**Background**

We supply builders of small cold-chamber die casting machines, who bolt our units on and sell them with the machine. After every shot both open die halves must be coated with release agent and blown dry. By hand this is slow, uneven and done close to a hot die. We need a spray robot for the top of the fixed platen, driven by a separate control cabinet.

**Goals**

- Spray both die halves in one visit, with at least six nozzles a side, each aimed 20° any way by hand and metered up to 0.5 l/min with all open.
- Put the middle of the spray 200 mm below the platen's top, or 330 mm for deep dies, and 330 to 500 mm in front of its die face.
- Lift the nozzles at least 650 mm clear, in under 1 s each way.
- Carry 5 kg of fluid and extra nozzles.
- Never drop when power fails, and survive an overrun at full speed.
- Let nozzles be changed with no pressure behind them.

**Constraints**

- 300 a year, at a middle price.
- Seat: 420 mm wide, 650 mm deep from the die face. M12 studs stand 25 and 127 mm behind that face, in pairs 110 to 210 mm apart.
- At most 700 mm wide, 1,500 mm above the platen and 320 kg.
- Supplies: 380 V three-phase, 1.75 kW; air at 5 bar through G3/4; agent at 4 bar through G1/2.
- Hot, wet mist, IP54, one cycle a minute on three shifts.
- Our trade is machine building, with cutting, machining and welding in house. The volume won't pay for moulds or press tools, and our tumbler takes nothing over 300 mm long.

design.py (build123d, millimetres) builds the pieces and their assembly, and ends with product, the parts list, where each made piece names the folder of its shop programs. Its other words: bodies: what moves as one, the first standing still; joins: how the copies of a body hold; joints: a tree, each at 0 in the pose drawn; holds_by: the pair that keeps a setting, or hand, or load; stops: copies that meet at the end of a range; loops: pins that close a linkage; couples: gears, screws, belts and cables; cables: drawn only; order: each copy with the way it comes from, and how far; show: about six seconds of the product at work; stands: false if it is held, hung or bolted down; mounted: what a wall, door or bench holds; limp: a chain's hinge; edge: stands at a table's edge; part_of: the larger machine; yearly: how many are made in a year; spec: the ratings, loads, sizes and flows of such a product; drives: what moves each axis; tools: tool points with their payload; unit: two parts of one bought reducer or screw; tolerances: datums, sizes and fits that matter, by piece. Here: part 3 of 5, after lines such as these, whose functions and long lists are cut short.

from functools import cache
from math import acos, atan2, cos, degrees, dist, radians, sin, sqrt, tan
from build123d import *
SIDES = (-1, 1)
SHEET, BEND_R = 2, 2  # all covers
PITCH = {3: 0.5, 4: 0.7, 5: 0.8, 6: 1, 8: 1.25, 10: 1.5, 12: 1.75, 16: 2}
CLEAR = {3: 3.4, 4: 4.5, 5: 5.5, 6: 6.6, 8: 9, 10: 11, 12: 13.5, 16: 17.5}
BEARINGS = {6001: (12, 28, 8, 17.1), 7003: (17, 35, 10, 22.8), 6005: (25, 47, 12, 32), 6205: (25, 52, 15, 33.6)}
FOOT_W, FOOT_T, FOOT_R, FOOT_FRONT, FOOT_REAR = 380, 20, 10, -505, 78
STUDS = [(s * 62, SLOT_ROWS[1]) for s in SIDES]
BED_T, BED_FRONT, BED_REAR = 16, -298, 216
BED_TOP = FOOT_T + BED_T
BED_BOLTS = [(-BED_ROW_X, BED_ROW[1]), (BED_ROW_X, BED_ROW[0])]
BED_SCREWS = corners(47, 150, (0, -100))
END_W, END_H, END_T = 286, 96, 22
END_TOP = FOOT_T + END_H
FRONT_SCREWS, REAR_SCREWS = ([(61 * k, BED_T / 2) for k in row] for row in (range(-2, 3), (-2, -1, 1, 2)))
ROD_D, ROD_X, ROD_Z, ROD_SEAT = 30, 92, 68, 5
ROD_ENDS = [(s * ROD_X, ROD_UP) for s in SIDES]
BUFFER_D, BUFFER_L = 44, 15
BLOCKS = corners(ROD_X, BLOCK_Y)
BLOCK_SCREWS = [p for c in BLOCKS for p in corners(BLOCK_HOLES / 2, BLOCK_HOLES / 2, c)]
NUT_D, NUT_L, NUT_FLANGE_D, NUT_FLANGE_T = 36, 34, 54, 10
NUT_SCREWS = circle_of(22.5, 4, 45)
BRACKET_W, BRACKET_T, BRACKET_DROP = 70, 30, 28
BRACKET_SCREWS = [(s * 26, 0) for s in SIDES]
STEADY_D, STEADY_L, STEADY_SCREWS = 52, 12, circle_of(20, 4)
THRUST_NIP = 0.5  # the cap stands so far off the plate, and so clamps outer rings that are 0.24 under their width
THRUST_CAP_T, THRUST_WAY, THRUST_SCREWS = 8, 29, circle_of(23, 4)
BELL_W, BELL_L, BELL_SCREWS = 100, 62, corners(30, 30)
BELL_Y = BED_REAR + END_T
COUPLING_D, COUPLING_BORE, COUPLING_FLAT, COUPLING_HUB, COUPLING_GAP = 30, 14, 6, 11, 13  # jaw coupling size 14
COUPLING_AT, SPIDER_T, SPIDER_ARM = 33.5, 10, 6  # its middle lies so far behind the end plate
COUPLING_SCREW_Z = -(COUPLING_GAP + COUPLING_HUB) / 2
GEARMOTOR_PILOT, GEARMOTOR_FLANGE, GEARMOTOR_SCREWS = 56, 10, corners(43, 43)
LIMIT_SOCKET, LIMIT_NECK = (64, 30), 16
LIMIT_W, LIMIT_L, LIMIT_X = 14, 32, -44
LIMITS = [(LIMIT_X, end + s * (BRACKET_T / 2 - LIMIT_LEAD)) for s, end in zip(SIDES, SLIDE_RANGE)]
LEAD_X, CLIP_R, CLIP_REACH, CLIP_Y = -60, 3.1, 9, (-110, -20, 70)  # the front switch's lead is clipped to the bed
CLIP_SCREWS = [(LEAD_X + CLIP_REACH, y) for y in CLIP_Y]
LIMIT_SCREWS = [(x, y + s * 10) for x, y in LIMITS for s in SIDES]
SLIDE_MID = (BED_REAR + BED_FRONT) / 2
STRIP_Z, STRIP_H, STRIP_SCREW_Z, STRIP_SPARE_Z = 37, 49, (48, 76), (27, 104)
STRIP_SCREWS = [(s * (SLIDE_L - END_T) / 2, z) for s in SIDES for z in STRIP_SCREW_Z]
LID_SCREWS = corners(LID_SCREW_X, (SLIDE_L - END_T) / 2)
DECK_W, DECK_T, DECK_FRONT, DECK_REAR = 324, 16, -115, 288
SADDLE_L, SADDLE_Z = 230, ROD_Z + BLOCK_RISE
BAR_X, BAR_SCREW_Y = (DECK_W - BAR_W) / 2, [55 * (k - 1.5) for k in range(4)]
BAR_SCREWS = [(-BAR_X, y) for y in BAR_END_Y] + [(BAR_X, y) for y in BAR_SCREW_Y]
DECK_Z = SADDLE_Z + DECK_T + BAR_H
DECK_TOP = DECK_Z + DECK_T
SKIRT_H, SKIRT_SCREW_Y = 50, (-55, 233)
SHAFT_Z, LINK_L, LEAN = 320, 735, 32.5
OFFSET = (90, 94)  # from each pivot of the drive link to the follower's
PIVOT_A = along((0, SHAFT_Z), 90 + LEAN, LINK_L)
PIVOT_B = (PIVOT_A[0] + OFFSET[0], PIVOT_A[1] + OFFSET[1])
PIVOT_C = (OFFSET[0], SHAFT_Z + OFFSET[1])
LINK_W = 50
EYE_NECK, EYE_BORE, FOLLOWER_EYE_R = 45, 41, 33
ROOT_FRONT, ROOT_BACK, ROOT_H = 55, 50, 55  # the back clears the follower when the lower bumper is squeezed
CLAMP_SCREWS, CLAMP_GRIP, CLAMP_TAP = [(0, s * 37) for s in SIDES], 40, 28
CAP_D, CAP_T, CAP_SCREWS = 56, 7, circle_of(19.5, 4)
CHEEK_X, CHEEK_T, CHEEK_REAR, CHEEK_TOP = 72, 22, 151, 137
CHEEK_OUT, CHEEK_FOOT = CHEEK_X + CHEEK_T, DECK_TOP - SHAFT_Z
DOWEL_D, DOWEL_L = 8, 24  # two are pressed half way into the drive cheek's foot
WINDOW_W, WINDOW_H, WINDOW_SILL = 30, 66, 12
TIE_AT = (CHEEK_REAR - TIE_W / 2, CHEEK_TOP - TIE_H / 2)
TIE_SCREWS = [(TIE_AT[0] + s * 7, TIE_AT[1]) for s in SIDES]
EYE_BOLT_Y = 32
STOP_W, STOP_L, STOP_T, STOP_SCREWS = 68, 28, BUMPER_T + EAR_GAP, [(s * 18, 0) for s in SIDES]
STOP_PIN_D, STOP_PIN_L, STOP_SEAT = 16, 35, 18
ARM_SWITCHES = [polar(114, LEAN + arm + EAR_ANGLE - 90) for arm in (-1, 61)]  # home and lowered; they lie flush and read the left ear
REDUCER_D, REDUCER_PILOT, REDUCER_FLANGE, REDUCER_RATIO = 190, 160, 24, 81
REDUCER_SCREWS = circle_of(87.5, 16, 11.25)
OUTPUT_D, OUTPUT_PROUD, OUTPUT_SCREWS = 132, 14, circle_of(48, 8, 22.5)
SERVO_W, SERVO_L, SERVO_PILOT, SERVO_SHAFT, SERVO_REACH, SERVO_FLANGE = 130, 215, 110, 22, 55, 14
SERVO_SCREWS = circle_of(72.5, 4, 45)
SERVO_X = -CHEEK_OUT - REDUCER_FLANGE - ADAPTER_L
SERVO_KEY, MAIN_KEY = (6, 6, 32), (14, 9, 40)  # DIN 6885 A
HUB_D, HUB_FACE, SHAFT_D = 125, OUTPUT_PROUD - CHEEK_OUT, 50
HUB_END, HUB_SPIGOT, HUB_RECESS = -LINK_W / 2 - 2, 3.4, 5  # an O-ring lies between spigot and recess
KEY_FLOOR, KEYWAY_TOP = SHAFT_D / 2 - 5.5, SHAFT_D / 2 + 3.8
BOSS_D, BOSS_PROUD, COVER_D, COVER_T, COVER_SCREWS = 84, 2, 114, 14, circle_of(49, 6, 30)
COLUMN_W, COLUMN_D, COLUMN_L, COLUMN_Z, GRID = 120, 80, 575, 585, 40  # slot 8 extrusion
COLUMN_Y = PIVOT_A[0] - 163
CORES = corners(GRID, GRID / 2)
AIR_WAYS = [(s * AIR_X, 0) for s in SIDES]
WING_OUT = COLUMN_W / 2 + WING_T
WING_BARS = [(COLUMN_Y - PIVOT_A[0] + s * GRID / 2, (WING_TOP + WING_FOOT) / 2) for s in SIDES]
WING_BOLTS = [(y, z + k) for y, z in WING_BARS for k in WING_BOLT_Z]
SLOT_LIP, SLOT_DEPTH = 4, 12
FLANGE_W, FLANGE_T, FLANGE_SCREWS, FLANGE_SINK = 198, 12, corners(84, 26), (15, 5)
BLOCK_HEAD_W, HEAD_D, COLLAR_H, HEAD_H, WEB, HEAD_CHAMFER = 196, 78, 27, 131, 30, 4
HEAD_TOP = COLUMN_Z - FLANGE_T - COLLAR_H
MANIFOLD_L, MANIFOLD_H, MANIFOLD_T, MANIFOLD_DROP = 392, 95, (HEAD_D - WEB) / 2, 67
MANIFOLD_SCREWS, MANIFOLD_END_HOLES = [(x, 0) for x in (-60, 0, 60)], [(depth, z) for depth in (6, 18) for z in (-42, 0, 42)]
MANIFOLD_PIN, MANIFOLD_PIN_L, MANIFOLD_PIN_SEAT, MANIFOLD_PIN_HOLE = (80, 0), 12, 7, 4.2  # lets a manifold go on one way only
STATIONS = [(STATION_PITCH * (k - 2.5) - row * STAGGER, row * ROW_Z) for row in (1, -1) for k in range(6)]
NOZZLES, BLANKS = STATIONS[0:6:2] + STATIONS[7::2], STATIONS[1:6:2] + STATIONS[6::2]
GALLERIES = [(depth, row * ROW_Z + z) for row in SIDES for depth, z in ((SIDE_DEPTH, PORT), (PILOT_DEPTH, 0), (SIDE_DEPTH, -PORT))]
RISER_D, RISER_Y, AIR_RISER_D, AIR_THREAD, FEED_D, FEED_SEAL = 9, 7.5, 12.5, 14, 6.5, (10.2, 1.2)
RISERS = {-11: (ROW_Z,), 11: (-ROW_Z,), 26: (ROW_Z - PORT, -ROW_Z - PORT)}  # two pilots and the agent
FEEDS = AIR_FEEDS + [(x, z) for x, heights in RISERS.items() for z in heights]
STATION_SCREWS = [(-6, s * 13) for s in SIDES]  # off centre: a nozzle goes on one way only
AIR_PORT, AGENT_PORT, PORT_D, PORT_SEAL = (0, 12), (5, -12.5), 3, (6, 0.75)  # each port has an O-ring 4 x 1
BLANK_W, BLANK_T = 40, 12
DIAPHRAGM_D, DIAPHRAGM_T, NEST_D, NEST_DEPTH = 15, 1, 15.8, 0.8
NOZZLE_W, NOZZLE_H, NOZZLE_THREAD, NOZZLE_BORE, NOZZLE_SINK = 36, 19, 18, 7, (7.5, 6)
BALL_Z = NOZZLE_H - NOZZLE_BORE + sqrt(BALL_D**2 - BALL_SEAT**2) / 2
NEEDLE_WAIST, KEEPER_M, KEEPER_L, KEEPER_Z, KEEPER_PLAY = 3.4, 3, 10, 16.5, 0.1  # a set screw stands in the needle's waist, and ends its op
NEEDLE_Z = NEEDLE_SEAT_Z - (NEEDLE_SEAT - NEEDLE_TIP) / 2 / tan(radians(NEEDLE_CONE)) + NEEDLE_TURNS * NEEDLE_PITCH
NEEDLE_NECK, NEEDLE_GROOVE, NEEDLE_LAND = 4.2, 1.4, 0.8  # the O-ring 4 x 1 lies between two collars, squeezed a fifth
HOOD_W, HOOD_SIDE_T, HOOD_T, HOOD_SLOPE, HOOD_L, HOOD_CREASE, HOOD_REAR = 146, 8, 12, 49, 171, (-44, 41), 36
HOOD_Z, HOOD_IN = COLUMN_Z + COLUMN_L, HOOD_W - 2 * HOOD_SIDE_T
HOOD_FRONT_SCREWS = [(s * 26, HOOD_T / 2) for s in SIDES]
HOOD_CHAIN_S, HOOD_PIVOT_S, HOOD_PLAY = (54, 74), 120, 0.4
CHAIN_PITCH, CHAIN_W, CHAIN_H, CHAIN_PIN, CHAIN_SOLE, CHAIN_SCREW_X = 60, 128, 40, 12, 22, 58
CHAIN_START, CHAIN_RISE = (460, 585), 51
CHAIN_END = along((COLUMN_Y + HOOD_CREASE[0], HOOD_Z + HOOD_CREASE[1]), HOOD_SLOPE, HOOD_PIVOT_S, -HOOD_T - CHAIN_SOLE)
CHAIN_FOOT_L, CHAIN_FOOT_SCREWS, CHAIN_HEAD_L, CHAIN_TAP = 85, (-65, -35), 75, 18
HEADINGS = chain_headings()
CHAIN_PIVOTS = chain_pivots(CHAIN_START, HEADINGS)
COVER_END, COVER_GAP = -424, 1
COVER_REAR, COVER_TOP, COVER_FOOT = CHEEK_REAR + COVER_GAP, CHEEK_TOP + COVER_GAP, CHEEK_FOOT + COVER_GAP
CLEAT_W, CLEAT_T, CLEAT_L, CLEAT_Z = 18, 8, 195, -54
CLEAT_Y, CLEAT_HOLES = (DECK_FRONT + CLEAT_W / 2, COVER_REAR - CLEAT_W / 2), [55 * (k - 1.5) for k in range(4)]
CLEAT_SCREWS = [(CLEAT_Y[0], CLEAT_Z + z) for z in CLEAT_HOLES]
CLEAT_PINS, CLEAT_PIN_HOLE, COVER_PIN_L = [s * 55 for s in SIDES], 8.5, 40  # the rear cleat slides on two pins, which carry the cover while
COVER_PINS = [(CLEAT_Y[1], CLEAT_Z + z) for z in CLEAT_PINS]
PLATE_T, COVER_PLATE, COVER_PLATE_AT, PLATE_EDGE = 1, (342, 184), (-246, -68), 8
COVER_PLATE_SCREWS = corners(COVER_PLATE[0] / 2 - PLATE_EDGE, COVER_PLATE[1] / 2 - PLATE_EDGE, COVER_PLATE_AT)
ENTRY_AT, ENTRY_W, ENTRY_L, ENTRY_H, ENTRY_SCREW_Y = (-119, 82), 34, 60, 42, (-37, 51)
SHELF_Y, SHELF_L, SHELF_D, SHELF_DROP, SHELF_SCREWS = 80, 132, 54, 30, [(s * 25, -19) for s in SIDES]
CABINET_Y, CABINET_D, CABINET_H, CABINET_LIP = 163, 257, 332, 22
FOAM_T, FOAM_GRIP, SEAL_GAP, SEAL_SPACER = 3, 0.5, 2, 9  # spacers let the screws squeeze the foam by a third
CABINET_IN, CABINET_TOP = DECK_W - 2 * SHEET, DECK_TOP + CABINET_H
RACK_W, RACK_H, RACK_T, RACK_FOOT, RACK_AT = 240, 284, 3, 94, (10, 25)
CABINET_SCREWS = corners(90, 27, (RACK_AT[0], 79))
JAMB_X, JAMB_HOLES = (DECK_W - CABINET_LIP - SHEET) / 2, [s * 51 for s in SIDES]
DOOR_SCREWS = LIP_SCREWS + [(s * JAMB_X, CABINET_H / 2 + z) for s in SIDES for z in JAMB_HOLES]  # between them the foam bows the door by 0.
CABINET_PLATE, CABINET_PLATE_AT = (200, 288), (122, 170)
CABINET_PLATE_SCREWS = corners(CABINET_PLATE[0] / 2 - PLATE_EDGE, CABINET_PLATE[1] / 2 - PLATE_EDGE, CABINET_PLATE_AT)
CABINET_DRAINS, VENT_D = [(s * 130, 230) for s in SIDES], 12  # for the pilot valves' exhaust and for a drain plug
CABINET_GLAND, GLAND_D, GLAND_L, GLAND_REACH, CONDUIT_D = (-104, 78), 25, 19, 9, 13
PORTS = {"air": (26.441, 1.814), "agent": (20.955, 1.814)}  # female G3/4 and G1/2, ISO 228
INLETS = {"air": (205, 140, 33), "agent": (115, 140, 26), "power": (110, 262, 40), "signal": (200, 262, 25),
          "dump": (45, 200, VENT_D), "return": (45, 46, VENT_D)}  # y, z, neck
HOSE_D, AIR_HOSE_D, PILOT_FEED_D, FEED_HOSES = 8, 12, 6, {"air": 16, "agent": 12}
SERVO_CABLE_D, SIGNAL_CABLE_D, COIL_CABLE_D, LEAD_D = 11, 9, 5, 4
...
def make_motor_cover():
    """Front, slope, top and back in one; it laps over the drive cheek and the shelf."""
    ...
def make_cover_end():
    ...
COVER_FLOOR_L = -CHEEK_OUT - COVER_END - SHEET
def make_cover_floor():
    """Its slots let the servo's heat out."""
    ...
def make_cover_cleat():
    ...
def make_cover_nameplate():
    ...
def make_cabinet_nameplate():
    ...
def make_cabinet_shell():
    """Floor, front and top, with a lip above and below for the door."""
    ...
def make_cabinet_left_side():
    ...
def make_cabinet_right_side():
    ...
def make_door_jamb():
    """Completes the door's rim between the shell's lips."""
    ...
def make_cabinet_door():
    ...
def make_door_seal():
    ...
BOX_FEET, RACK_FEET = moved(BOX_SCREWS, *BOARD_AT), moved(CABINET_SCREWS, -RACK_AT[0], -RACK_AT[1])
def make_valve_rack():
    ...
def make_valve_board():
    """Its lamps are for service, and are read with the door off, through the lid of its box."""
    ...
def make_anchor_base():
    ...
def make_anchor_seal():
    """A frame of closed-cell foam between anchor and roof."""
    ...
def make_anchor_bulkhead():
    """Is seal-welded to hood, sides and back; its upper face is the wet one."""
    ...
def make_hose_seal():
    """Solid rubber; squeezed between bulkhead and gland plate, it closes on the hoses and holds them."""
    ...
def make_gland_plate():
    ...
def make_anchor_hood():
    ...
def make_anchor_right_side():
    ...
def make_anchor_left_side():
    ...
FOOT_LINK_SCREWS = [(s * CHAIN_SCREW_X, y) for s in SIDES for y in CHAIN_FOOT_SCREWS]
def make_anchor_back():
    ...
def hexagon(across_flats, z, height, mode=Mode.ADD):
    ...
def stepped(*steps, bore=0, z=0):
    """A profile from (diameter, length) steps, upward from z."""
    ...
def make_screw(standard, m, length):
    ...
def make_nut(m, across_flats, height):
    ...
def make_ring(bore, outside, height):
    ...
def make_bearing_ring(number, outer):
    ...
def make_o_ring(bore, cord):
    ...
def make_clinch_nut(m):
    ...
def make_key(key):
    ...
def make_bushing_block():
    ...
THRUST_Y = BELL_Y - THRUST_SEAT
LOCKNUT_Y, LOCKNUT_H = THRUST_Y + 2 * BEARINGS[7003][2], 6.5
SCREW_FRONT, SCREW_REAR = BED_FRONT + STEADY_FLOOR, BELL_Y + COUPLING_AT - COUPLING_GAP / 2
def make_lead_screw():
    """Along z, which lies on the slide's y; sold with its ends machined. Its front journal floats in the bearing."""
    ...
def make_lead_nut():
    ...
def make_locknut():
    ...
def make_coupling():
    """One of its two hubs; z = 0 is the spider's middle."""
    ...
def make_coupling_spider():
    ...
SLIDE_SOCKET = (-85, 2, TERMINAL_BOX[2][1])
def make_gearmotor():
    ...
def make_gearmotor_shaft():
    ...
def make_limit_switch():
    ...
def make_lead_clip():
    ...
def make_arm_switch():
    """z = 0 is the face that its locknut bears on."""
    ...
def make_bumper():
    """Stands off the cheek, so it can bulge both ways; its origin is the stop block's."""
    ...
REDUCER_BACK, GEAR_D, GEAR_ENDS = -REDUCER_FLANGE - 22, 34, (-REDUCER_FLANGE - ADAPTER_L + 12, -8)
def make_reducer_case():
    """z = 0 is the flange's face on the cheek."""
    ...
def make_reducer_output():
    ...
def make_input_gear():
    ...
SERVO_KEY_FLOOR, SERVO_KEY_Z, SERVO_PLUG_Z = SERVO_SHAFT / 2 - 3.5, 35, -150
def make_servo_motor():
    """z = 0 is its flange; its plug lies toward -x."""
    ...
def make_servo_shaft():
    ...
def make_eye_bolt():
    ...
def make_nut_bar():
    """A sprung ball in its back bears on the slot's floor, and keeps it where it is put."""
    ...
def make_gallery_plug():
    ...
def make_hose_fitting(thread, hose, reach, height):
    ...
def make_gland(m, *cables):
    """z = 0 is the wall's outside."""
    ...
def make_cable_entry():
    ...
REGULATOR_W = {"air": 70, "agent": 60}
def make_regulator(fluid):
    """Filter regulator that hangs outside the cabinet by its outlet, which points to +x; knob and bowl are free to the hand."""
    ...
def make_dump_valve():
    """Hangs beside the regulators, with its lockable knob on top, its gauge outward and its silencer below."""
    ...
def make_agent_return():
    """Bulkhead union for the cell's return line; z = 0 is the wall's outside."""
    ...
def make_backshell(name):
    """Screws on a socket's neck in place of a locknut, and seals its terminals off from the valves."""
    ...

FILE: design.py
def make_board_box():
    with BuildPart() as part:
        with BuildSketch():
            RectangleRounded(BOX_W, BOX_H, 5)
        extrude(amount=BOX_D)
        window(BOX_D, (BOX_W - 2 * BOX_WALL, BOX_H - 2 * BOX_WALL), BOX_D - BOX_WALL, 2)
        boss(at_z(0, BOX_SCREWS), 10, BOX_D)
        boss(at_z(0, BOARD_HOLES), 6.5, BOARD_LIFT)
        drill(at_z(BOX_D, BOX_SCREWS) + at_z(0, BOX_SCREWS, DOWN), 4, 10)
        drill(at_z(BOARD_LIFT, BOARD_HOLES), 3, 6)
        for name, (_, m, _) in BOX_CABLES.items():
            drill(at_y(-BOX_H / 2, [BOX_GLAND_AT[name]], FRONT), m + 0.2, BOX_WALL)
    return part.part


def make_box_lid():
    return flat_sheet(BOX_W, BOX_H, BOX_LID_T, 5, BOX_SCREWS)


def make_vent(hose=0):
    """A plug with a sintered filter, screwed through the cabinet's floor; z = 0 is the floor's underside."""
    with BuildPart() as part:
        hexagon(17, 0, -7)
        boss([UP], VENT_D, 16 if hose else 8)
        drill([Pos(0, 0, 16)], hose + 0.1 if hose else 7, 16)
    return part.part


CHECK_L, PRESSURE_L = 30, 32


def make_check_valve():
    with BuildPart() as part:
        turned(stepped((10, 7), (14, CHECK_L), bore=4, z=-7))
        drill([Pos(0, 0, CHECK_L)], PILOT_FEED_D + 0.1, 14)
    return part.part


def make_pressure_switch():
    """Its lead leaves toward -y."""
    with BuildPart() as part:
        turned(stepped((10, 7), (20, PRESSURE_L), z=-7))
        drill(at_y(-10, [(0, PRESSURE_L - 8)], FRONT), LEAD_D + 0.1, 8)
    return part.part


def make_socket(neck):
    with BuildPart() as part:
        turned(stepped((neck, 16), (neck + 10, 4), (neck - 2, 22), z=-16))
        drill([Pos(0, 0, 26)], neck - 7, 16)
        block((neck / 2 - 5, neck / 2 - 3), span(3), (10, 26))
    return part.part


STUD_FOOT, LUG_T, LUG_L = 0.8, 1, 16


def make_earth_stud():
    return plain_turned(stepped((6.5, STUD_FOOT), (5, 12 - STUD_FOOT)), 0)


def make_earth_lug():
    with BuildPart() as part:
        boss([Pos()], 10, LUG_T)
        block((0, LUG_L), span(4), (0, LUG_T))
        boss([Pos(LUG_L / 2, 0, 3) * RIGHT], 5.6, LUG_L / 2)
        drill([Pos(LUG_L, 0, 3) * RIGHT], LEAD_D + 0.1, LUG_L / 2 - 2)
        drill([Pos(0, 0, LUG_T)], 5.3, LUG_T)
    return part.part


def make_earth_nut():
    with BuildPart() as part:
        hexagon(8, 0, 4.7)
        turned([(5, 4.7), (7.5, 4.7), (6.4, 6.2), (5, 6.2)], 0)
        drill([Pos(0, 0, 4.7)], 5, 4.7)
    return part.part


def bank_stations(count):
    return [64 / count * (k + 0.5) - 32 for k in range(count)]


def elbow_z(hose):
    return -(BANK_H + hose) / 2 - 3


def make_valve_bank(count, outlet, elbows, tapped_x=None):
    """Solenoid valves on a common base, whose back lies at y = 0; the outlets, and the elbows under it, point to +y."""
    with BuildPart() as part:
        block(span(BANK_W), (0, BANK_D), span(BANK_H))
        for x in bank_stations(count):
            block([x + v for v in span(64 / count - 2)], (4, BANK_D - 4), (BANK_H / 2, BANK_H / 2 + 44))
            boss([Pos(x, BANK_D, 0) * BACK], 1.6 * outlet, 14)
            drill([Pos(x, BANK_D + 14, 0) * BACK], outlet + 0.1, 14)
        for x, hose in elbows:
            boss(at_y(10, [(x, elbow_z(hose))], BACK), hose + 8, BANK_D - 10)
            drill(at_y(BANK_D, [(x, elbow_z(hose))], BACK), hose + 0.1, 16)
        if tapped_x is not None:
            drill([Pos(tapped_x, BANK_D / 2, -BANK_H / 2) * DOWN], 10, 9)  # M10 x 1
        drill(at_y(BANK_D, [(s * 41, 0) for s in SIDES], BACK), CLEAR[5], BANK_D)
    return part.part


CHAIN_R, CHAIN_OUT = CHAIN_H / 2, CHAIN_W / 2
CHAIN_MID, CHAIN_IN = CHAIN_OUT - 5, CHAIN_OUT - 10
LID_SEAM, LATCH_SLOT, LATCH_PITCH, FOOT_OPEN = 0.6, (3, 10, 1.5), (88, 20), 26


def chain_body(rear, front, knuckle, fork, sole=CHAIN_R, wall=11):
    """A closed link from y = rear to y = front. At a knuckle the plates lie inside, at a fork outside; it bends toward +z."""
    (a, b), (c, d) = (rear + 9 * knuckle, front - 9 * fork), (rear + 3 * knuckle, front - 3 * fork)
    with BuildPart() as part:
        across(outline([(c, -sole), (d, -sole), (d, 0), (b, CHAIN_R), (a, CHAIN_R), (c, 0)]), -CHAIN_OUT, CHAIN_OUT)
        block(span(CHAIN_W - 2 * wall), (rear - 1, front + 1), span(CHAIN_H - 5), Mode.SUBTRACT)
        with Locations((0, (a + b) / 2, CHAIN_R)):  # the lid's seams, and the slots that unlatch it
            with GridLocations(CHAIN_W - 2 * wall - 2, 0, 2, 1):
                Box(LID_SEAM, front - rear, LID_SEAM, align=HANGING, mode=Mode.SUBTRACT)
            with GridLocations(*LATCH_PITCH, 2, 2):
                Box(*LATCH_SLOT, align=HANGING, mode=Mode.SUBTRACT)
        for way in (LEFT, RIGHT):
            if knuckle:
                drill([Pos(0, rear, 0) * way * Pos(0, 0, CHAIN_OUT)], CHAIN_H + 0.6, CHAIN_OUT - CHAIN_MID + 0.2)
                boss([Pos(0, rear, 0) * way * Pos(0, 0, CHAIN_IN)], CHAIN_H, CHAIN_MID - CHAIN_IN - 0.2)
                drill([Pos(0, rear, 0) * way * Pos(0, 0, CHAIN_OUT)], CHAIN_PIN + 0.3, wall)
            if fork:
                drill([Pos(0, front, 0) * way * Pos(0, 0, CHAIN_MID)], CHAIN_H + 0.6, CHAIN_MID - CHAIN_IN + 3)
                boss([Pos(0, front, 0) * way * Pos(0, 0, CHAIN_MID)], CHAIN_H, CHAIN_OUT - CHAIN_MID)
                drill([Pos(0, front, 0) * way * Pos(0, 0, CHAIN_OUT)], CHAIN_PIN, wall)
                drill([Pos(0, front, 0) * way * Pos(0, 0, CHAIN_OUT)], 17, 1.5)
        if knuckle:  # curved lips close the gaps between the lids
            with BuildSketch(Plane.YZ) as lips:
                with Locations((rear, 0)):
                    Circle(CHAIN_R - 3)
                    Circle(CHAIN_R - 5, mode=Mode.SUBTRACT)
                    Rectangle(CHAIN_H, 23, mode=Mode.SUBTRACT)
            extrude(lips.sketch, CHAIN_IN + 0.5, both=True)
    return part.part


def make_chain_link():
    return chain_body(0, CHAIN_PITCH, True, True)


def make_chain_foot():
    with BuildPart() as part:
        add(chain_body(-CHAIN_FOOT_L, 0, False, True, CHAIN_SOLE, 12))
        block(span(CHAIN_W - 24), (-CHAIN_FOOT_L, FOOT_OPEN - CHAIN_FOOT_L), (0, CHAIN_R), Mode.SUBTRACT)  # its lid ends short of the hoses' ties
        drill(at_z(-CHAIN_SOLE, FOOT_LINK_SCREWS, DOWN), 6, CHAIN_TAP)
    return part.part


HEAD_LINK_SCREWS = [(x, HOOD_PIVOT_S - y) for x, y in HOOD_CHAIN_SCREWS]


def make_chain_head():
    with BuildPart() as part:
        add(chain_body(0, CHAIN_HEAD_L, True, False, CHAIN_SOLE, 12))
        drill(at_z(-CHAIN_SOLE, HEAD_LINK_SCREWS, DOWN), 6, CHAIN_TAP)
    return part.part


def make_chain_pin():
    with BuildPart() as part:
        turned(stepped((CHAIN_PIN, CHAIN_OUT - CHAIN_IN - 1.5), (17, 1.8), z=CHAIN_IN), 0)
        drill([Pos(0, 0, CHAIN_OUT + 1)], 4, 2)
    return part.part


# ---------------------------------------------------------------- places
UPRIGHT = Plane.YZ.location  # a flat piece's x along the slide, its y up
AXIS, SCREW_AXIS = Pos(0, 0, SHAFT_Z), Pos(0, 0, ROD_Z)
DRIVE, FOLLOWER = AXIS * Rot(LEAN, 0, 0), Pos(0, *PIVOT_C) * Rot(LEAN, 0, 0)
ENDS = [Pos(0, BED_FRONT, FOOT_T), Pos(0, BED_REAR, FOOT_T) * Rot(0, 0, 180)]
BELL, SLIDE_MOTOR = (SCREW_AXIS * Pos(0, y, 0) * BACK for y in (BELL_Y, BELL_Y + BELL_L))
COUPLINGS = [BELL * Pos(0, 0, COUPLING_AT) * Rot(0, turn, 0) for turn in (0, 180)]
REDUCER, SERVO = AXIS * Pos(-CHEEK_OUT, 0, 0) * RIGHT, AXIS * Pos(SERVO_X, 0, 0) * RIGHT

COLUMN, HOOD, SPRAY_HEAD = Pos(0, COLUMN_Y, COLUMN_Z), Pos(0, COLUMN_Y, HOOD_Z), Pos(0, COLUMN_Y, HEAD_TOP)
HOOD_LID = HOOD * Pos(0, *HOOD_CREASE) * Rot(HOOD_SLOPE, 0, 0)
WING = Pos(0, *PIVOT_A)
MANIFOLDS = [SPRAY_HEAD * face * Pos(0, -HEAD_D / 2, -MANIFOLD_DROP) for face in FACES]
CABINET = Pos(0, CABINET_Y, DECK_TOP)
RACK = CABINET * Pos(*RACK_AT, SHEET)
BOX = RACK * Pos(BOARD_AT[0], RACK_T, BOARD_AT[1]) * BACK * Rot(0, 0, 180)
BOARD = BOX * Pos(0, 0, BOARD_LIFT)
AGENT_BANK, AIR_BANK, PILOT_BANK = (RACK * Pos(x, RACK_T, z) for x, z in (*BANKS, PILOT_AT))
CHECK_VALVE, PRESSURE_SWITCH = (bank * Pos(x, BANK_D / 2, -BANK_H / 2) * DOWN for bank, x in ((PILOT_BANK, 0), (AIR_BANK, BANK_SIDE_PORT)))
VENTS = [CABINET * place for place in at_z(0, CABINET_DRAINS)]
ANCHOR = Pos(0, 0, ANCHOR_Z)
CHAIN_FOOT, CHAIN_HEAD = Pos(0, *CHAIN_START) * Rot(CHAIN_RISE, 0, 0), Pos(0, *CHAIN_END) * Rot(180 + HOOD_SLOPE, 0, 0)
LINKS = [Pos(0, *pivot) * Rot(heading, 0, 0) for pivot, heading in zip(CHAIN_PIVOTS, HEADINGS)]
PIVOTS = [PIVOT_A, PIVOT_B, PIVOT_C]
SHELF, ENTRY = AXIS * Pos(-CHEEK_OUT, SHELF_Y, CHEEK_TOP) * Rot(0, 0, 90), AXIS * Pos(*ENTRY_AT, CHEEK_TOP)
CHEEK_FOOT_Z = DECK_TOP + WINDOW_SILL


def on(frame, places):
    return [frame * place for place in places]


def on_each(frames, places):
    return [frame * place for frame in frames for place in places]


def pivot_sides(x, pivots=PIVOTS):
    return [place for pivot in pivots for place in both_x(x, [pivot])]


def stations(spots, lift):
    return on_each(MANIFOLDS, at_y(-lift, spots, FRONT))


def inlet(name, x, way=UP):
    return CABINET * Pos(x, *INLETS[name][:2]) * way


def box_glands(*names, inside=False):
    spots = [BOX_GLAND_AT[name] for name in names]
    return on(BOX, at_y(BOX_WALL - BOX_H / 2, spots, BACK) if inside else at_y(-BOX_H / 2, spots, FRONT))


SENSOR_LEADS, COIL_LEADS = ("home", "lowered", "pressure"), ("agent", "air", "pilot")
ROOF_GLAND = CABINET * Pos(*CABINET_GLAND, CABINET_H)
ARM_GLAND, ANCHOR_GLAND = (ANCHOR * Plane((-ANCHOR_IN / 2 - SHEET, *spot), (0, 1, 0), (-1, 0, 0)).location for spot in ANCHOR_HOLES)
BULKHEAD = CHAIN_FOOT * Pos(0, BULKHEAD_AT, 0) * BACK
NOZZLE_PLACES, BLANK_PLACES = stations(NOZZLES, 0), stations(BLANKS, 0)
NEEDLES, BALLS = on_each(NOZZLE_PLACES, at_z(NEEDLE_Z, [AGENT_PORT])), on_each(NOZZLE_PLACES, [Pos(0, 0, BALL_Z)])
PORT_SEALS = on_each(stations(STATIONS, -PORT_SEAL[1] / 2), at_z(0, [AIR_PORT, AGENT_PORT]))
FITTINGS, AIR_FITTINGS = on_each(on(SPRAY_HEAD, FACES), at_z(0, [(x, -RISER_Y) for x in RISERS])), on(SPRAY_HEAD, at_z(0, AIR_WAYS))
MANIFOLD_PINS = on_each(on(SPRAY_HEAD, on_web([MANIFOLD_PIN])), [Pos(0, 0, -MANIFOLD_PIN_SEAT)])
WALL = -DECK_W / 2
DOOR_Y, FOAM_LIFT = CABINET_D + SEAL_GAP, (SEAL_GAP - FOAM_T) / 2
DOOR = CABINET * Pos(0, DOOR_Y, CABINET_H / 2) * BACK
SEAL_SPACERS = on(CABINET, at_y(CABINET_D, DOOR_SCREWS, BACK)) + at_z(CABINET_TOP, moved(ANCHOR_SCREWS, 0, ANCHOR_MID))
# Earth studs, each with its lug along x: three on the cabinet's wall, one on the door and one in the anchor
EARTHS = [*[CABINET * Plane((WALL + SHEET, y, 298), lug, (1, 0, 0)).location for y, lug in ((25, (0, 1, 0)), (150, (0, -1, 0)), (195, (0, 1, 0)))],
          CABINET * Plane((-70, DOOR_Y, 290), (1, 0, 0), (0, -1, 0)).location, ANCHOR * Pos(57.5, 290, 0) * Rot(0, 0, 90)]
LUGS = on_each(EARTHS, [Pos(0, 0, STUD_FOOT)])
STOPS = [AXIS * place for s in SIDES for place in stop_places(s, s * CHEEK_X)]
GREASE_PLUGS = on_each(on(SERVO, GREASE_PORTS), [Pos(0, 0, -0.5)])
CAP, BUTTON, GRUB = "ISO4762", "ISO7380", "ISO4026"

# name: standard, thread, length, places. Screws are set with medium threadlocker, plugs with thread sealant.
# Board and box screws go in dry: threadlocker cracks the polycarbonate box.
SCREWS = {
    "Platen stud": ("ROD", 12, 45, at_z(45, STUDS)),  # the 20 more that go into the platen are left off
    "Bed bolt": (CAP, 12, 35, at_z(BED_TOP + 2.5, BED_BOLTS)),
    "Bed screw": (CAP, 8, 30, at_z(BED_TOP, BED_SCREWS)),
    "Limit screw": (CAP, 3, 20, at_z(BED_TOP + LIMIT_W, LIMIT_SCREWS)),
    "Clip screw": (BUTTON, 3, 6, at_z(BED_TOP + 1, CLIP_SCREWS)),
    "End screw": (CAP, 8, 30, on(ENDS[0], at_y(sunk(8) - END_T, FRONT_SCREWS, FRONT)) + on(ENDS[1], at_y(sunk(8) - END_T, REAR_SCREWS, FRONT))),
    "Rod screw": (CAP, 10, 25, on_each(ENDS, at_y(sunk(10) - END_T, ROD_ENDS, FRONT))),
    "Steady screw": (CAP, 5, 25, on(SCREW_AXIS, at_y(BED_FRONT + STEADY_L, STEADY_SCREWS, BACK))),
    "Lead nut screw": (CAP, 5, 20, on(SCREW_AXIS, at_y(-BRACKET_T / 2 - NUT_FLANGE_T, NUT_SCREWS, FRONT))),
    "Thrust screw": (CAP, 5, 20, on(BELL, at_z(THRUST_NIP + THRUST_CAP_T, THRUST_SCREWS))),
    "Bell screw": (CAP, 6, 70, on(BELL, at_z(BELL_L - sunk(6), BELL_SCREWS))),
    "Gearmotor screw": (CAP, 6, 25, on(SLIDE_MOTOR, at_z(GEARMOTOR_FLANGE, GEARMOTOR_SCREWS))),
    "Coupling screw": (GRUB, 4, 8, on_each(COUPLINGS, at_y(-COUPLING_FLAT - 8, [(0, COUPLING_SCREW_Z)], FRONT))),
    "Saddle screw": (CAP, 8, 20, at_z(SADDLE_Z + DECK_T - sunk(8), BLOCK_SCREWS + BRACKET_SCREWS)),
    "Lid screw": (BUTTON, 4, 8, at_z(END_TOP + SHEET, moved(LID_SCREWS, 0, SLIDE_MID))),
    "Strip screw": (BUTTON, 4, 8, both_x(END_W / 2 + SHEET, moved(STRIP_SCREWS, SLIDE_MID, 0))),
    "Skirt screw": (BUTTON, 4, 8, both_x(DECK_W / 2 + SHEET, [(y, DECK_Z + DECK_T / 2) for y in SKIRT_SCREW_Y])),
    "Deck screw": (CAP, 8, 35, at_z(DECK_TOP - sunk(8), BAR_SCREWS)),
    "Drive cheek screw": (CAP, 10, 20, at_z(DECK_Z + sunk(10), LEFT_FEET, DOWN)),
    "Bearing cheek screw": (CAP, 10, 25, at_z(CHEEK_FOOT_Z, RIGHT_FEET)),
    "Tie screw": (CAP, 5, 25, on(AXIS, both_x(CHEEK_OUT - sunk(5), TIE_SCREWS))),
    "Base pin screw": (CAP, 8, 20, both_x(CHEEK_OUT - sunk(8), [PIVOT_C])),
    "Reducer screw": (CAP, 8, 50, on(AXIS, at_x(-CHEEK_X - sunk(8), REDUCER_SCREWS, RIGHT))),
    "Servo screw": (CAP, 8, 25, on(SERVO, at_z(-SERVO_FLANGE, SERVO_SCREWS, DOWN))),
    "Gear screw": (CAP, 6, 30, [REDUCER * Pos(0, 0, GEAR_ENDS[1])]),
    "Hub screw": (CAP, 10, 60, on(DRIVE * RIGHT, at_z(HUB_END - sunk(10), OUTPUT_SCREWS))),
    "Clamp screw": (CAP, 16, 65, on(DRIVE, at_z(-CLAMP_GRIP, CLAMP_SCREWS, DOWN))),
    "Bearing cover screw": (CAP, 6, 30, on(AXIS, at_x(CHEEK_OUT + COVER_T - sunk(6), COVER_SCREWS, RIGHT))),
    "Stop screw": (CAP, 8, 20, on_each(STOPS, at_z(STOP_T - sunk(8), STOP_SCREWS))),
    "Cap screw": (CAP, 6, 16, on(WING, both_x(WING_OUT + CAP_T, CAP_SCREWS + moved(CAP_SCREWS, *OFFSET)))),
    "Pin screw": (CAP, 8, 20, both_x(WING_OUT + CAP_T, PIVOTS[:2])),
    "Column bolt": (CAP, 6, 20, on(WING, both_x(WING_OUT, WING_BOLTS))),
    "Core screw": (CAP, 8, 30, on(COLUMN, at_z(-FLANGE_T, CORES, DOWN)) + on(HOOD, at_z(HOOD_T, CORES))),
    "Head screw": (BUTTON, 8, 50, on(COLUMN, at_z(-FLANGE_SINK[1], FLANGE_SCREWS))),
    "Drain plug": (GRUB, 8, 10, on(SPRAY_HEAD, DRAINS)),
    "Manifold screw": (CAP, 6, 30, stations(MANIFOLD_SCREWS, -sunk(6))),
    "Nozzle screw": (CAP, 4, 20, on_each(NOZZLE_PLACES, at_z(NOZZLE_H - NOZZLE_SINK[1], STATION_SCREWS))),
    "Nozzle plug": (GRUB, 4, 4, on_each(NOZZLE_PLACES, CROSS_HOLES)),
    "Needle keeper": (GRUB, KEEPER_M, KEEPER_L, on_each(NEEDLES, at_x(NEEDLE_WAIST / 2 + KEEPER_PLAY + KEEPER_L, [(0, KEEPER_Z - NEEDLE_Z)], RIGHT))),
    "Blank screw": (BUTTON, 4, 16, on_each(BLANK_PLACES, at_z(BLANK_T - 3, STATION_SCREWS))),
    "Hood screw": (BUTTON, 5, 16, on(HOOD, at_y(HOOD_CREASE[0], HOOD_FRONT_SCREWS, FRONT) + both_x(HOOD_W / 2, [(0, HOOD_T / 2)]))),
    "Chain head screw": (CAP, 6, 25, on(HOOD_LID, at_z(0, HOOD_CHAIN_SCREWS))),
    "Chain screw": (CAP, 6, 20, on(CHAIN_FOOT, at_z(-CHAIN_SOLE - BACK_T, FOOT_LINK_SCREWS, DOWN))),
    "Cover screw": (CAP, 6, 25, on(AXIS, at_x(-CHEEK_X - sunk(6), CLEAT_SCREWS, RIGHT))),
    "Nameplate screw": (BUTTON, 4, 8, on(AXIS, at_y(DECK_FRONT - SHEET - PLATE_T, COVER_PLATE_SCREWS, FRONT)) + on(CABINET, at_x(PLATE_T - WALL, CABINET_PLATE_SCREWS, RIGHT))),
    "Shelf screw": (CAP, 5, 10, on(SHELF, at_y(SHEET, SHELF_SCREWS, BACK))),
    "Entry screw": (BUTTON, 4, 10, on(ENTRY, at_z(3, [(0, y) for y in ENTRY_SCREW_Y]))),
    "Cabinet screw": (CAP, 6, 20, on(CABINET, at_z(sunk(6) - DECK_T, CABINET_SCREWS, DOWN))),
    "Valve screw": (CAP, 5, 50, on(RACK, at_y(RACK_T + BANK_D, BANK_SCREWS, BACK))),
    "Board screw": (BUTTON, 3, 6, on(BOARD, at_z(BOARD_T, BOARD_HOLES))),
    "Box screw": (BUTTON, 4, 12, on(BOX, at_z(-RACK_T, BOX_SCREWS, DOWN) + at_z(BOX_D + BOX_LID_T, BOX_SCREWS))),
    "Door screw": (BUTTON, 5, 10, on(CABINET, at_y(DOOR_Y + SHEET, DOOR_SCREWS, BACK))),
    "Gland screw": (BUTTON, 4, 16, on(BULKHEAD, at_z(GLAND_GAP + GLAND_PLATE_T, GLAND_SCREWS))),
    "Anchor screw": (BUTTON, 5, 10, at_z(ANCHOR_Z, moved(ANCHOR_SCREWS, 0, ANCHOR_MID))),
}
SHEET_NUTS = (on(AXIS, at_y(DECK_FRONT, COVER_PLATE_SCREWS[:2], BACK)) + on(ENTRY, at_z(-SHEET, [(0, y) for y in ENTRY_SCREW_Y], DOWN))
              + on(CABINET, at_x(CABINET_IN / 2, CABINET_PLATE_SCREWS, LEFT)))
CLINCH_NUTS = (at_z(CABINET_TOP - SHEET, moved(ANCHOR_SCREWS, 0, ANCHOR_MID), DOWN) + on(CABINET, at_y(CABINET_D - SHEET, DOOR_SCREWS, FRONT))
               + on(RACK, at_y(0, BANK_SCREWS, FRONT)))


def copies(shape, places):
    return [place * shape for place in places]


def screws(name):
    return copies(make_screw(*SCREWS[name][:3]), SCREWS[name][3])


if __name__ == "__main__":
    assembly = Compound(children=[
        Pos() * make_foot_plate(),  # Foot plate-1
        *screws("Platen stud"),  # Platen stud
        *copies(make_ring(13, 37, 3), at_z(FOOT_T, STUDS)),  # Stud washer
        *copies(make_nut(12, 18, 10.8), at_z(FOOT_T + 3, STUDS)),  # Stud nut
        Pos(0, 0, FOOT_T) * make_bed(),  # Bed-1
        *copies(make_ring(13, 24, 2.5), at_z(BED_TOP, BED_BOLTS)),  # Bed washer
        *screws("Bed bolt"),  # Bed bolt
        *screws("Bed screw"),  # Bed screw
        *copies(make_limit_switch(), at_z(BED_TOP, LIMITS)),  # Limit switch
        *screws("Limit screw"),  # Limit screw
        *copies(make_lead_clip(), at_z(BED_TOP, [(LEAD_X, y) for y in CLIP_Y])),  # Lead clip
        *screws("Clip screw"),  # Clip screw
        ENDS[0] * make_front_plate(),  # Front plate-1
        ENDS[1] * make_rear_plate(),  # Rear plate-1
        *screws("End screw"),  # End screw
        ENDS[1] * at_y(-END_T, [LIMIT_SOCKET], FRONT)[0] * make_socket(LIMIT_NECK),  # Limit socket-1
        *copies(make_guide_rod(), at_y(BED_FRONT - ROD_SEAT, moved(ROD_ENDS, 0, FOOT_T), BACK)),  # Guide rod
        *screws("Rod screw"),  # Rod screw
        *copies(make_ring(ROD_D - 1, BUFFER_D, BUFFER_L), on_each(ENDS, at_y(0, ROD_ENDS, BACK))),  # Buffer
        SCREW_AXIS * Pos(0, BED_FRONT, 0) * BACK * make_screw_steady(),  # Screw steady-1
        *screws("Steady screw"),  # Steady screw
        SCREW_AXIS * Pos(0, SCREW_FRONT, 0) * BACK * make_bearing_ring(6001, True),  # Steady bearing outer-1
        SCREW_AXIS * Pos(0, SCREW_FRONT, 0) * BACK * make_bearing_ring(6001, False),  # Steady bearing inner-1
        *copies(make_bearing_ring(7003, True), [SCREW_AXIS * Pos(0, THRUST_Y + k * BEARINGS[7003][2], 0) * BACK for k in range(2)]),  # Thrust bearing outer
        *copies(make_bearing_ring(7003, False), [SCREW_AXIS * Pos(0, THRUST_Y + k * BEARINGS[7003][2], 0) * BACK for k in range(2)]),  # Thrust bearing inner
        SCREW_AXIS * BACK * make_lead_screw(),  # Lead screw-1
        SCREW_AXIS * Pos(0, -BRACKET_T / 2, 0) * BACK * make_lead_nut(),  # Lead nut-1
        SCREW_AXIS * Pos(0, LOCKNUT_Y, 0) * BACK * make_locknut(),  # Screw locknut-1
        BELL * Pos(0, 0, THRUST_NIP) * make_thrust_cap(),  # Thrust cap-1
        *screws("Thrust screw"),  # Thrust screw
        *copies(make_coupling(), COUPLINGS),  # Coupling
        COUPLINGS[0] * make_coupling_spider(),  # Coupling spider-1
        *screws("Coupling screw"),  # Coupling screw
        BELL * make_motor_bell(),  # Motor bell-1
        *screws("Bell screw"),  # Bell screw
        SLIDE_MOTOR * make_gearmotor(),  # Gearmotor-1
        SLIDE_MOTOR * Pos(*SLIDE_SOCKET) * make_socket(GLAND_D),  # Slide socket-1
        SLIDE_MOTOR * make_gearmotor_shaft(),  # Gearmotor shaft-1
        *screws("Gearmotor screw"),  # Gearmotor screw
        Pos(0, SLIDE_MID, END_TOP) * make_slide_lid(),  # Slide lid-1
        *screws("Lid screw"),  # Lid screw
        *copies(make_side_strip(), [Pos(x, SLIDE_MID, STRIP_Z + STRIP_H / 2) * UPRIGHT for x in (-END_W / 2 - SHEET, END_W / 2)]),  # Side strip
        *screws("Strip screw"),  # Strip screw
        SCREW_AXIS * make_nut_bracket(),  # Nut bracket-1
        *screws("Lead nut screw"),  # Lead nut screw
        *copies(make_bushing_block(), at_z(ROD_Z, BLOCKS)),  # Bushing block
        Pos(0, 0, SADDLE_Z) * make_saddle(),  # Saddle-1
        *screws("Saddle screw"),  # Saddle screw
        *copies(make_spacer_bar(), at_z(SADDLE_Z + DECK_T, [(s * BAR_X, 0) for s in SIDES])),  # Spacer bar
        Pos(0, 0, DECK_Z) * make_carriage_plate(),  # Carriage plate-1
        *screws("Deck screw"),  # Deck screw
        *copies(make_skirt(), [Pos(x, DECK_MID, DECK_TOP - SKIRT_H / 2) * UPRIGHT for x in (WALL - SHEET, -WALL)]),  # Skirt
        *screws("Skirt screw"),  # Skirt screw
        AXIS * Pos(-CHEEK_X, 0, 0) * make_drive_cheek(),  # Drive cheek-1
        *copies(plain_turned(stepped((DOWEL_D, DOWEL_L))), at_z(DECK_TOP - DOWEL_L / 2, DOWELS)),  # Cheek dowel
        *screws("Drive cheek screw"),  # Drive cheek screw
        AXIS * Pos(CHEEK_X, 0, 0) * make_bearing_cheek(),  # Bearing cheek-1
        *screws("Bearing cheek screw"),  # Bearing cheek screw
        AXIS * Pos(0, *TIE_AT) * make_tie_bar(),  # Tie bar-1
        *screws("Tie screw"),  # Tie screw
        *copies(make_eye_bolt(), on(AXIS, at_z(CHEEK_TOP, [(s * CHEEK_MID, EYE_BOLT_Y) for s in SIDES]))),  # Eye bolt
        *copies(plain_turned(stepped((STOP_PIN_D, STOP_PIN_L))), on_each(STOPS, [Pos(0, 0, -STOP_PIN_L / 2)])),  # Stop pin
        *copies(make_stop_block(), STOPS),  # Stop block
        *copies(make_bumper(), STOPS),  # Bumper
        *screws("Stop screw"),  # Stop screw
        *copies(make_arm_switch(), on(AXIS, at_x(-CHEEK_OUT, ARM_SWITCHES, LEFT))),  # Arm switch
        *copies(make_nut(12, 17, 4), on(AXIS, at_x(-CHEEK_OUT, ARM_SWITCHES, LEFT))),  # Switch nut
        REDUCER * make_reducer_case(),  # Reducer case-1
        DRIVE * Pos(-CHEEK_OUT, 0, 0) * RIGHT * make_reducer_output(),  # Reducer output-1
        REDUCER * make_input_gear(),  # Input gear-1
        *screws("Reducer screw"),  # Reducer screw
        REDUCER * Pos(0, 0, -REDUCER_FLANGE - 1.5) * make_o_ring(REDUCER_PILOT - 0.5, 2.5),  # Reducer seal-1
        SERVO * make_motor_adapter(),  # Motor adapter-1
        *copies(make_screw(GRUB, 8, 8), GREASE_PLUGS),  # Grease plug
        SERVO * Pos(0, 0, 1.2) * make_o_ring(SERVO_PILOT - 0.5, 2),  # Servo seal-1
        SERVO * make_servo_motor(),  # Servo motor-1
        SERVO * make_servo_shaft(),  # Servo shaft-1
        SERVO * Pos(-SERVO_KEY_FLOOR, 0, SERVO_KEY_Z) * make_key(SERVO_KEY),  # Servo key-1
        *screws("Servo screw"),  # Servo screw
        *screws("Gear screw"),  # Gear screw
        DRIVE * RIGHT * Pos(0, 0, HUB_FACE - (HUB_SPIGOT + HUB_RECESS) / 2) * make_o_ring(45, 2),  # Hub seal-1
        DRIVE * RIGHT * make_main_shaft(),  # Main shaft-1
        *screws("Hub screw"),  # Hub screw
        *copies(make_key(MAIN_KEY), [DRIVE * RIGHT * Rot(0, 0, turn) * Pos(-KEY_FLOOR, 0, 0) for turn in (0, 180)]),  # Main key
        AXIS * Pos(CHEEK_X, 0, 0) * RIGHT * make_bearing_ring(6205, True),  # Shaft bearing outer-1
        AXIS * Pos(CHEEK_X, 0, 0) * RIGHT * make_bearing_ring(6205, False),  # Shaft bearing inner-1
        AXIS * Pos(CHEEK_OUT, 0, 0) * RIGHT * make_bearing_cover(),  # Bearing cover-1
        *screws("Bearing cover screw"),  # Bearing cover screw
        DRIVE * make_root_block(),  # Root block-1
        DRIVE * Pos(0, 0, ROOT_H) * make_drive_tube(),  # Drive tube-1
        DRIVE * Pos(0, 0, LINK_L) * make_drive_eye(),  # Drive eye-1
        DRIVE * make_counterweight(),  # Counterweight-1
        *screws("Clamp screw"),  # Clamp screw
        FOLLOWER * Pos(0, 0, EYE_NECK) * make_follower_tube(),  # Follower tube-1
        *copies(make_follower_eye(), on(FOLLOWER, [Pos(0, 0, LINK_L), DOWN])),  # Follower eye
        *copies(make_bearing_ring(6005, True), pivot_sides(SLEEVE_HALF)),  # Pivot bearing outer
        *copies(make_bearing_ring(6005, False), pivot_sides(SLEEVE_HALF)),  # Pivot bearing inner
        *copies(make_pivot_sleeve(), at_x(0, PIVOTS, RIGHT)),  # Pivot sleeve
        *copies(make_upper_pin(), at_x(0, PIVOTS[:2], RIGHT)),  # Upper pin
        Pos(0, *PIVOT_C) * RIGHT * make_base_pin(),  # Base pin-1
        *screws("Base pin screw"),  # Base pin screw
        *copies(make_upper_spacer(), pivot_sides(LINK_W / 2, PIVOTS[:2])),  # Upper spacer
        *copies(make_base_spacer(), pivot_sides(LINK_W / 2, PIVOTS[2:])),  # Base spacer
        *copies(make_column_cheek(), [WING * Pos(x, 0, 0) * UPRIGHT for x in (-WING_OUT, COLUMN_W / 2)]),  # Column cheek
        *copies(make_pivot_cap(), pivot_sides(WING_OUT, PIVOTS[:2])),  # Pivot cap
        *screws("Cap screw"),  # Cap screw
        *screws("Pin screw"),  # Pin screw
        COLUMN * make_column(),  # Column-1
        *copies(make_nut_bar(), [WING * Pos(s * (COLUMN_W / 2 - SLOT_LIP), *bar) * Rot(0, 0, 90 - 90 * s) for s in SIDES for bar in WING_BARS]),  # Nut bar
        *screws("Column bolt"),  # Column bolt
        COLUMN * Pos(0, 0, -FLANGE_T) * make_head_flange(),  # Head flange-1
        *screws("Core screw"),  # Core screw
        SPRAY_HEAD * make_head_collar(),  # Head collar-1
        *screws("Drain plug"),  # Drain plug
        SPRAY_HEAD * make_head_block(),  # Head block-1
        *screws("Head screw"),  # Head screw
        *copies(make_hose_fitting(10, HOSE_D, 7, 17), FITTINGS),  # Hose fitting
        *copies(make_hose_fitting(AIR_THREAD, AIR_HOSE_D, 9, 22), AIR_FITTINGS),  # Air fitting
        *copies(plain_turned(stepped((4, MANIFOLD_PIN_L))), MANIFOLD_PINS),  # Manifold pin
        *copies(make_manifold(), MANIFOLDS),  # Manifold
        *copies(make_o_ring(7, 1.5), stations(FEEDS, FEED_SEAL[1] / 2 - MANIFOLD_T)),  # Feed seal
        *screws("Manifold screw"),  # Manifold screw
        *copies(make_gallery_plug(), on_each(MANIFOLDS, both_x(MANIFOLD_L / 2, GALLERIES))),  # Gallery plug

        *copies(make_diaphragm(), stations(STATIONS, -NEST_DEPTH)),  # Diaphragm
        *copies(make_o_ring(4, 1), PORT_SEALS),  # Port seal
        *copies(make_nozzle_body(), NOZZLE_PLACES),  # Nozzle body
        *screws("Nozzle plug"),  # Nozzle plug
        *screws("Nozzle screw"),  # Nozzle screw
        *copies(make_nozzle_ball(), BALLS),  # Nozzle ball
        *copies(make_nozzle_needle(), NEEDLES),  # Nozzle needle
        *copies(make_o_ring(4, 1), on_each(NEEDLES, [Pos(0, 0, GROOVE_AT + NEEDLE_GROOVE / 2)])),  # Needle seal
        *screws("Needle keeper"),  # Needle keeper
        *copies(make_nozzle_nut(), on_each(NOZZLE_PLACES, [Pos(0, 0, NOZZLE_H)])),  # Nozzle nut
        *copies(make_blank(), BLANK_PLACES),  # Blank
        *screws("Blank screw"),  # Blank screw
        HOOD * make_hood_base(),  # Hood base-1
        HOOD * make_hood_front(),  # Hood front-1
        *copies(make_hood_side(), [HOOD * Pos(x, 0, 0) * UPRIGHT for x in (-HOOD_W / 2, HOOD_IN / 2)]),  # Hood side
        HOOD_LID * make_hood_lid(),  # Hood lid-1
        *screws("Hood screw"),  # Hood screw
        AXIS * make_motor_cover(),  # Motor cover-1
        AXIS * Pos(COVER_END, 0, 0) * UPRIGHT * make_cover_end(),  # Cover end-1
        AXIS * Pos(-CHEEK_OUT - COVER_FLOOR_L / 2, (DECK_FRONT + COVER_REAR) / 2, COVER_FOOT) * make_cover_floor(),  # Cover floor-1
        *copies(make_cover_cleat(), [AXIS * Pos(-CHEEK_OUT - CLEAT_T, y, CLEAT_Z) * UPRIGHT for y in CLEAT_Y]),  # Cover cleat
        *screws("Cover screw"),  # Cover screw
        *copies(plain_turned(stepped((8, COVER_PIN_L))), on(AXIS, at_x(COVER_PIN_L / 2 - CHEEK_OUT, COVER_PINS, LEFT))),  # Cover pin
        AXIS * at_y(DECK_FRONT - SHEET, [COVER_PLATE_AT], FRONT)[0] * make_cover_nameplate(),  # Cover nameplate-1
        SHELF * make_entry_shelf(),  # Entry shelf-1
        *screws("Shelf screw"),  # Shelf screw
        ENTRY * make_cable_entry(),  # Cable entry-1
        *screws("Entry screw"),  # Entry screw
        CABINET * make_cabinet_shell(),  # Cabinet shell-1
        CABINET * Pos(WALL, 0, 0) * UPRIGHT * make_cabinet_left_side(),  # Cabinet left side-1
        CABINET * Pos(CABINET_IN / 2, 0, 0) * UPRIGHT * make_cabinet_right_side(),  # Cabinet right side-1
        *copies(make_door_jamb(), on(CABINET, at_y(CABINET_D, [(s * JAMB_X, CABINET_H / 2) for s in SIDES], FRONT))),  # Door jamb
        CABINET * Pos(-WALL, *CABINET_PLATE_AT) * UPRIGHT * make_cabinet_nameplate(),  # Cabinet nameplate-1
        *screws("Nameplate screw"),  # Nameplate screw
        *copies(make_nut(4, 7, 3.2), SHEET_NUTS),  # Sheet nut
        *copies(make_clinch_nut(5), CLINCH_NUTS),  # Clinch nut
        *copies(make_clinch_nut(6), on(RACK, at_z(RACK_T, RACK_FEET))),  # Rack nut
        DOOR * Pos(0, 0, FOAM_LIFT - SEAL_GAP) * make_door_seal(),  # Door seal-1
        *copies(make_ring(5.3, SEAL_SPACER, SEAL_GAP), SEAL_SPACERS),  # Seal spacer
        DOOR * make_cabinet_door(),  # Cabinet door-1
        *screws("Door screw"),  # Door screw
        *copies(make_earth_stud(), EARTHS),  # Earth stud
        *copies(make_earth_lug(), LUGS),  # Earth lug
        *copies(make_earth_nut(), on_each(LUGS, [Pos(0, 0, LUG_T)])),  # Earth nut
        RACK * make_valve_rack(),  # Valve rack-1
        *screws("Cabinet screw"),  # Cabinet screw
        AGENT_BANK * make_valve_bank(2, HOSE_D, [(0, FEED_HOSES["agent"]), (-BANK_SIDE_PORT, PILOT_FEED_D)]),  # Agent valves-1
        AIR_BANK * make_valve_bank(2, AIR_HOSE_D, [(0, FEED_HOSES["air"]), (-BANK_SIDE_PORT, PILOT_FEED_D)], BANK_SIDE_PORT),  # Air valves-1
        PILOT_BANK * make_valve_bank(4, HOSE_D, [(-BANK_SIDE_PORT, HOSE_D), (BANK_SIDE_PORT, PILOT_FEED_D)], 0),  # Pilot valves-1
        CHECK_VALVE * make_check_valve(),  # Pilot check valve-1
        PRESSURE_SWITCH * make_pressure_switch(),  # Pressure switch-1
        *screws("Valve screw"),  # Valve screw
        BOX * make_board_box(),  # Board box-1
        *copies(make_gland(12, ((0, 0), LEAD_D)), box_glands(*SENSOR_LEADS)),  # Sensor gland
        *copies(make_gland(12, ((0, 0), COIL_CABLE_D)), box_glands(*COIL_LEADS)),  # Coil gland
        *copies(make_nut(12, 15, 4), box_glands(*SENSOR_LEADS, *COIL_LEADS, inside=True)),  # Box gland nut
        box_glands("signal")[0] * make_gland(16, ((0, 0), SIGNAL_CABLE_D)),  # Signal gland-1
        box_glands("signal", inside=True)[0] * make_nut(16, 19, 4),  # Signal gland nut-1
        BOARD * make_valve_board(),  # Valve board-1
        *screws("Board screw"),  # Board screw
        BOX * Pos(0, 0, BOX_D) * make_box_lid(),  # Box lid-1
        *screws("Box screw"),  # Box screw
        inlet("air", WALL) * make_regulator("air"),  # Air regulator-1
        inlet("air", WALL + SHEET, RIGHT) * make_nut(INLETS["air"][2], 41, 8),  # Air inlet nut-1
        inlet("agent", WALL) * make_regulator("agent"),  # Agent regulator-1
        inlet("agent", WALL + SHEET, RIGHT) * make_nut(INLETS["agent"][2], 32, 8),  # Agent inlet nut-1
        inlet("power", WALL, LEFT) * make_socket(INLETS["power"][2]),  # Servo socket-1
        inlet("power", WALL + SHEET, RIGHT) * make_backshell("power"),  # Servo backshell-1
        inlet("signal", WALL, LEFT) * make_socket(INLETS["signal"][2]),  # Signal socket-1
        inlet("signal", WALL + SHEET, RIGHT) * make_backshell("signal"),  # Signal backshell-1
        VENTS[0] * make_vent(HOSE_D),  # Exhaust silencer-1
        VENTS[1] * make_vent(),  # Cabinet drain-1
        inlet("dump", WALL) * make_dump_valve(),  # Dump valve-1
        inlet("return", WALL, RIGHT) * make_agent_return(),  # Agent return-1
        *copies(make_nut(VENT_D, 15, 4), on_each([*VENTS, inlet("dump", WALL, RIGHT), inlet("return", WALL, RIGHT)], [Pos(0, 0, SHEET)])),  # Vent nut
        ROOF_GLAND * make_gland(GLAND_D, ((0, 0), CONDUIT_D)),  # Conduit gland-1
        ANCHOR_GLAND * make_gland(GLAND_D, ((0, 0), CONDUIT_D)),  # Anchor gland-1
        ARM_GLAND * make_gland(GLAND_D, *ARM_CABLES),  # Arm gland-1
        *copies(make_nut(GLAND_D, 30, 5), on_each([ROOF_GLAND, ANCHOR_GLAND, ARM_GLAND], [Pos(0, 0, -SHEET) * DOWN])),  # Gland nut
        Pos(0, ANCHOR_MID, CABINET_TOP + FOAM_LIFT) * make_anchor_seal(),  # Anchor seal-1
        ANCHOR * Pos(0, ANCHOR_MID, -SHEET) * make_anchor_base(),  # Anchor base-1
        ANCHOR * make_anchor_hood(),  # Anchor hood-1
        ANCHOR * Pos(-ANCHOR_IN / 2 - SHEET, 0, 0) * UPRIGHT * make_anchor_left_side(),  # Anchor left side-1
        ANCHOR * Pos(ANCHOR_IN / 2, 0, 0) * UPRIGHT * make_anchor_right_side(),  # Anchor right side-1
        CHAIN_FOOT * Pos(0, 0, -CHAIN_SOLE - BACK_T) * make_anchor_back(),  # Anchor back-1
        BULKHEAD * Pos(0, 0, -BULKHEAD_T) * make_anchor_bulkhead(),  # Anchor bulkhead-1
        BULKHEAD * Pos(0, 0, (GLAND_GAP - HOSE_SEAL_T) / 2) * make_hose_seal(),  # Hose seal-1
        *copies(make_ring(4.3, GLAND_SPACER, GLAND_GAP), on(BULKHEAD, at_z(0, GLAND_SCREWS))),  # Gland spacer
        BULKHEAD * Pos(0, 0, GLAND_GAP) * make_gland_plate(),  # Gland plate-1
        *screws("Gland screw"),  # Gland screw
        *screws("Anchor screw"),  # Anchor screw
        CHAIN_FOOT * make_chain_foot(),  # Chain foot-1
        *copies(make_chain_link(), LINKS),  # Chain link
        CHAIN_HEAD * make_chain_head(),  # Chain head-1
        *copies(make_chain_pin(), pivot_sides(0, CHAIN_PIVOTS)),  # Chain pin
        *screws("Chain screw"),  # Chain screw
        *screws("Chain head screw"),  # Chain head screw
    ])


# ---------------------------------------------------------------- product
YELLOW, WHITE, SLATE, BLACK = "#f7c600 paint", "#e8eae6 paint", "#45526b paint", "blackened steel"
GOLD, BLUE, BRIGHT = "#f9bd16 anodised aluminium", "#35b6e0 anodised aluminium", "#e4e6ea anodised aluminium"
S235, DC01, C45, CRMO, ALU, PROFILE, INOX = ("mild steel S235", "steel DC01", "steel C45", "alloy steel 42CrMo4", "aluminium 6061-T6",
                                            "aluminium 6063-T6", "stainless steel 304")
MADE = {
    (S235, SLATE): ["Foot plate", "Tie bar"],
    (S235, WHITE): ["Bed", "Front plate", "Rear plate", "Nut bracket", "Saddle", "Spacer bar", "Carriage plate", "Drive cheek", "Bearing cheek", "Stop block"],
    (S235, YELLOW): ["Root block", "Drive tube", "Drive eye", "Follower tube", "Follower eye", "Column cheek", "Cover cleat"],
    (DC01, YELLOW): ["Slide lid", "Side strip", "Skirt", "Motor cover", "Cover end", "Cover floor", "Entry shelf", "Cabinet shell",
                     "Cabinet left side", "Cabinet right side", "Door jamb", "Cabinet door"],
    ("cast iron", YELLOW): ["Counterweight"],
    ("aluminium 5052-H32", "aluminium"): ["Valve rack"],
    (C45, BLACK): ["Screw steady", "Thrust cap", "Motor bell", "Motor adapter", "Bearing cover", "Pivot sleeve", "Upper spacer", "Base spacer", "Pivot cap"],
    (CRMO, BLACK): ["Main shaft", "Upper pin", "Base pin"],
    ("hardened shaft steel", "chrome"): ["Guide rod"],
    (PROFILE, BRIGHT): ["Column"],
    (PROFILE, GOLD): ["Manifold"],
    (ALU, GOLD): ["Head collar", "Head block"],
    (ALU, BLUE): ["Nozzle body"],
    (ALU, BRIGHT): ["Head flange", "Blank"],
    (ALU, "aluminium"): ["Hood base", "Hood front", "Hood side", "Hood lid"],
    (INOX, "stainless steel"): ["Cover nameplate", "Cabinet nameplate", "Anchor base", "Anchor hood", "Anchor left side", "Anchor right side", "Anchor back",
                                "Anchor bulkhead", "Gland plate"],
    ("brass C360", "brass"): ["Nozzle ball", "Nozzle nut", "Nozzle needle"],
    ("rubber FKM", "black rubber"): ["Diaphragm"],
    ("rubber NBR", "black rubber"): ["Hose seal"],
    ("foam", "black foam"): ["Door seal", "Anchor seal"],
    ("FR4", "green"): ["Valve board"],
}


def thread(d, pitch, start, end, male=False):
    return {"male": male, "d": d, "pitch": pitch, "from": list(start), "to": list(end)}


def tapped(m, spots, z0, z1):
    return [thread(m, PITCH[m], (*spot, z0), (*spot, z1)) for spot in spots]


def unit(name, grams, finish, material="steel", threads=()):
    return {"bought": name, "grams": grams, "finish": finish, "material": material, **({"threads": list(threads)} if threads else {})}


def inlet_threads(fluid):
    body = REGULATOR_W[fluid]
    return [thread(INLETS[fluid][2], 1.5, (0, 0, 0), (16, 0, 0), True), thread(*PORTS[fluid], (-body, 0, 0), (14 - body, 0, 0))]


def bank_thread(x):
    return [thread(10, 1, (x, BANK_D / 2, -BANK_H / 2), (x, BANK_D / 2, 9 - BANK_H / 2))]
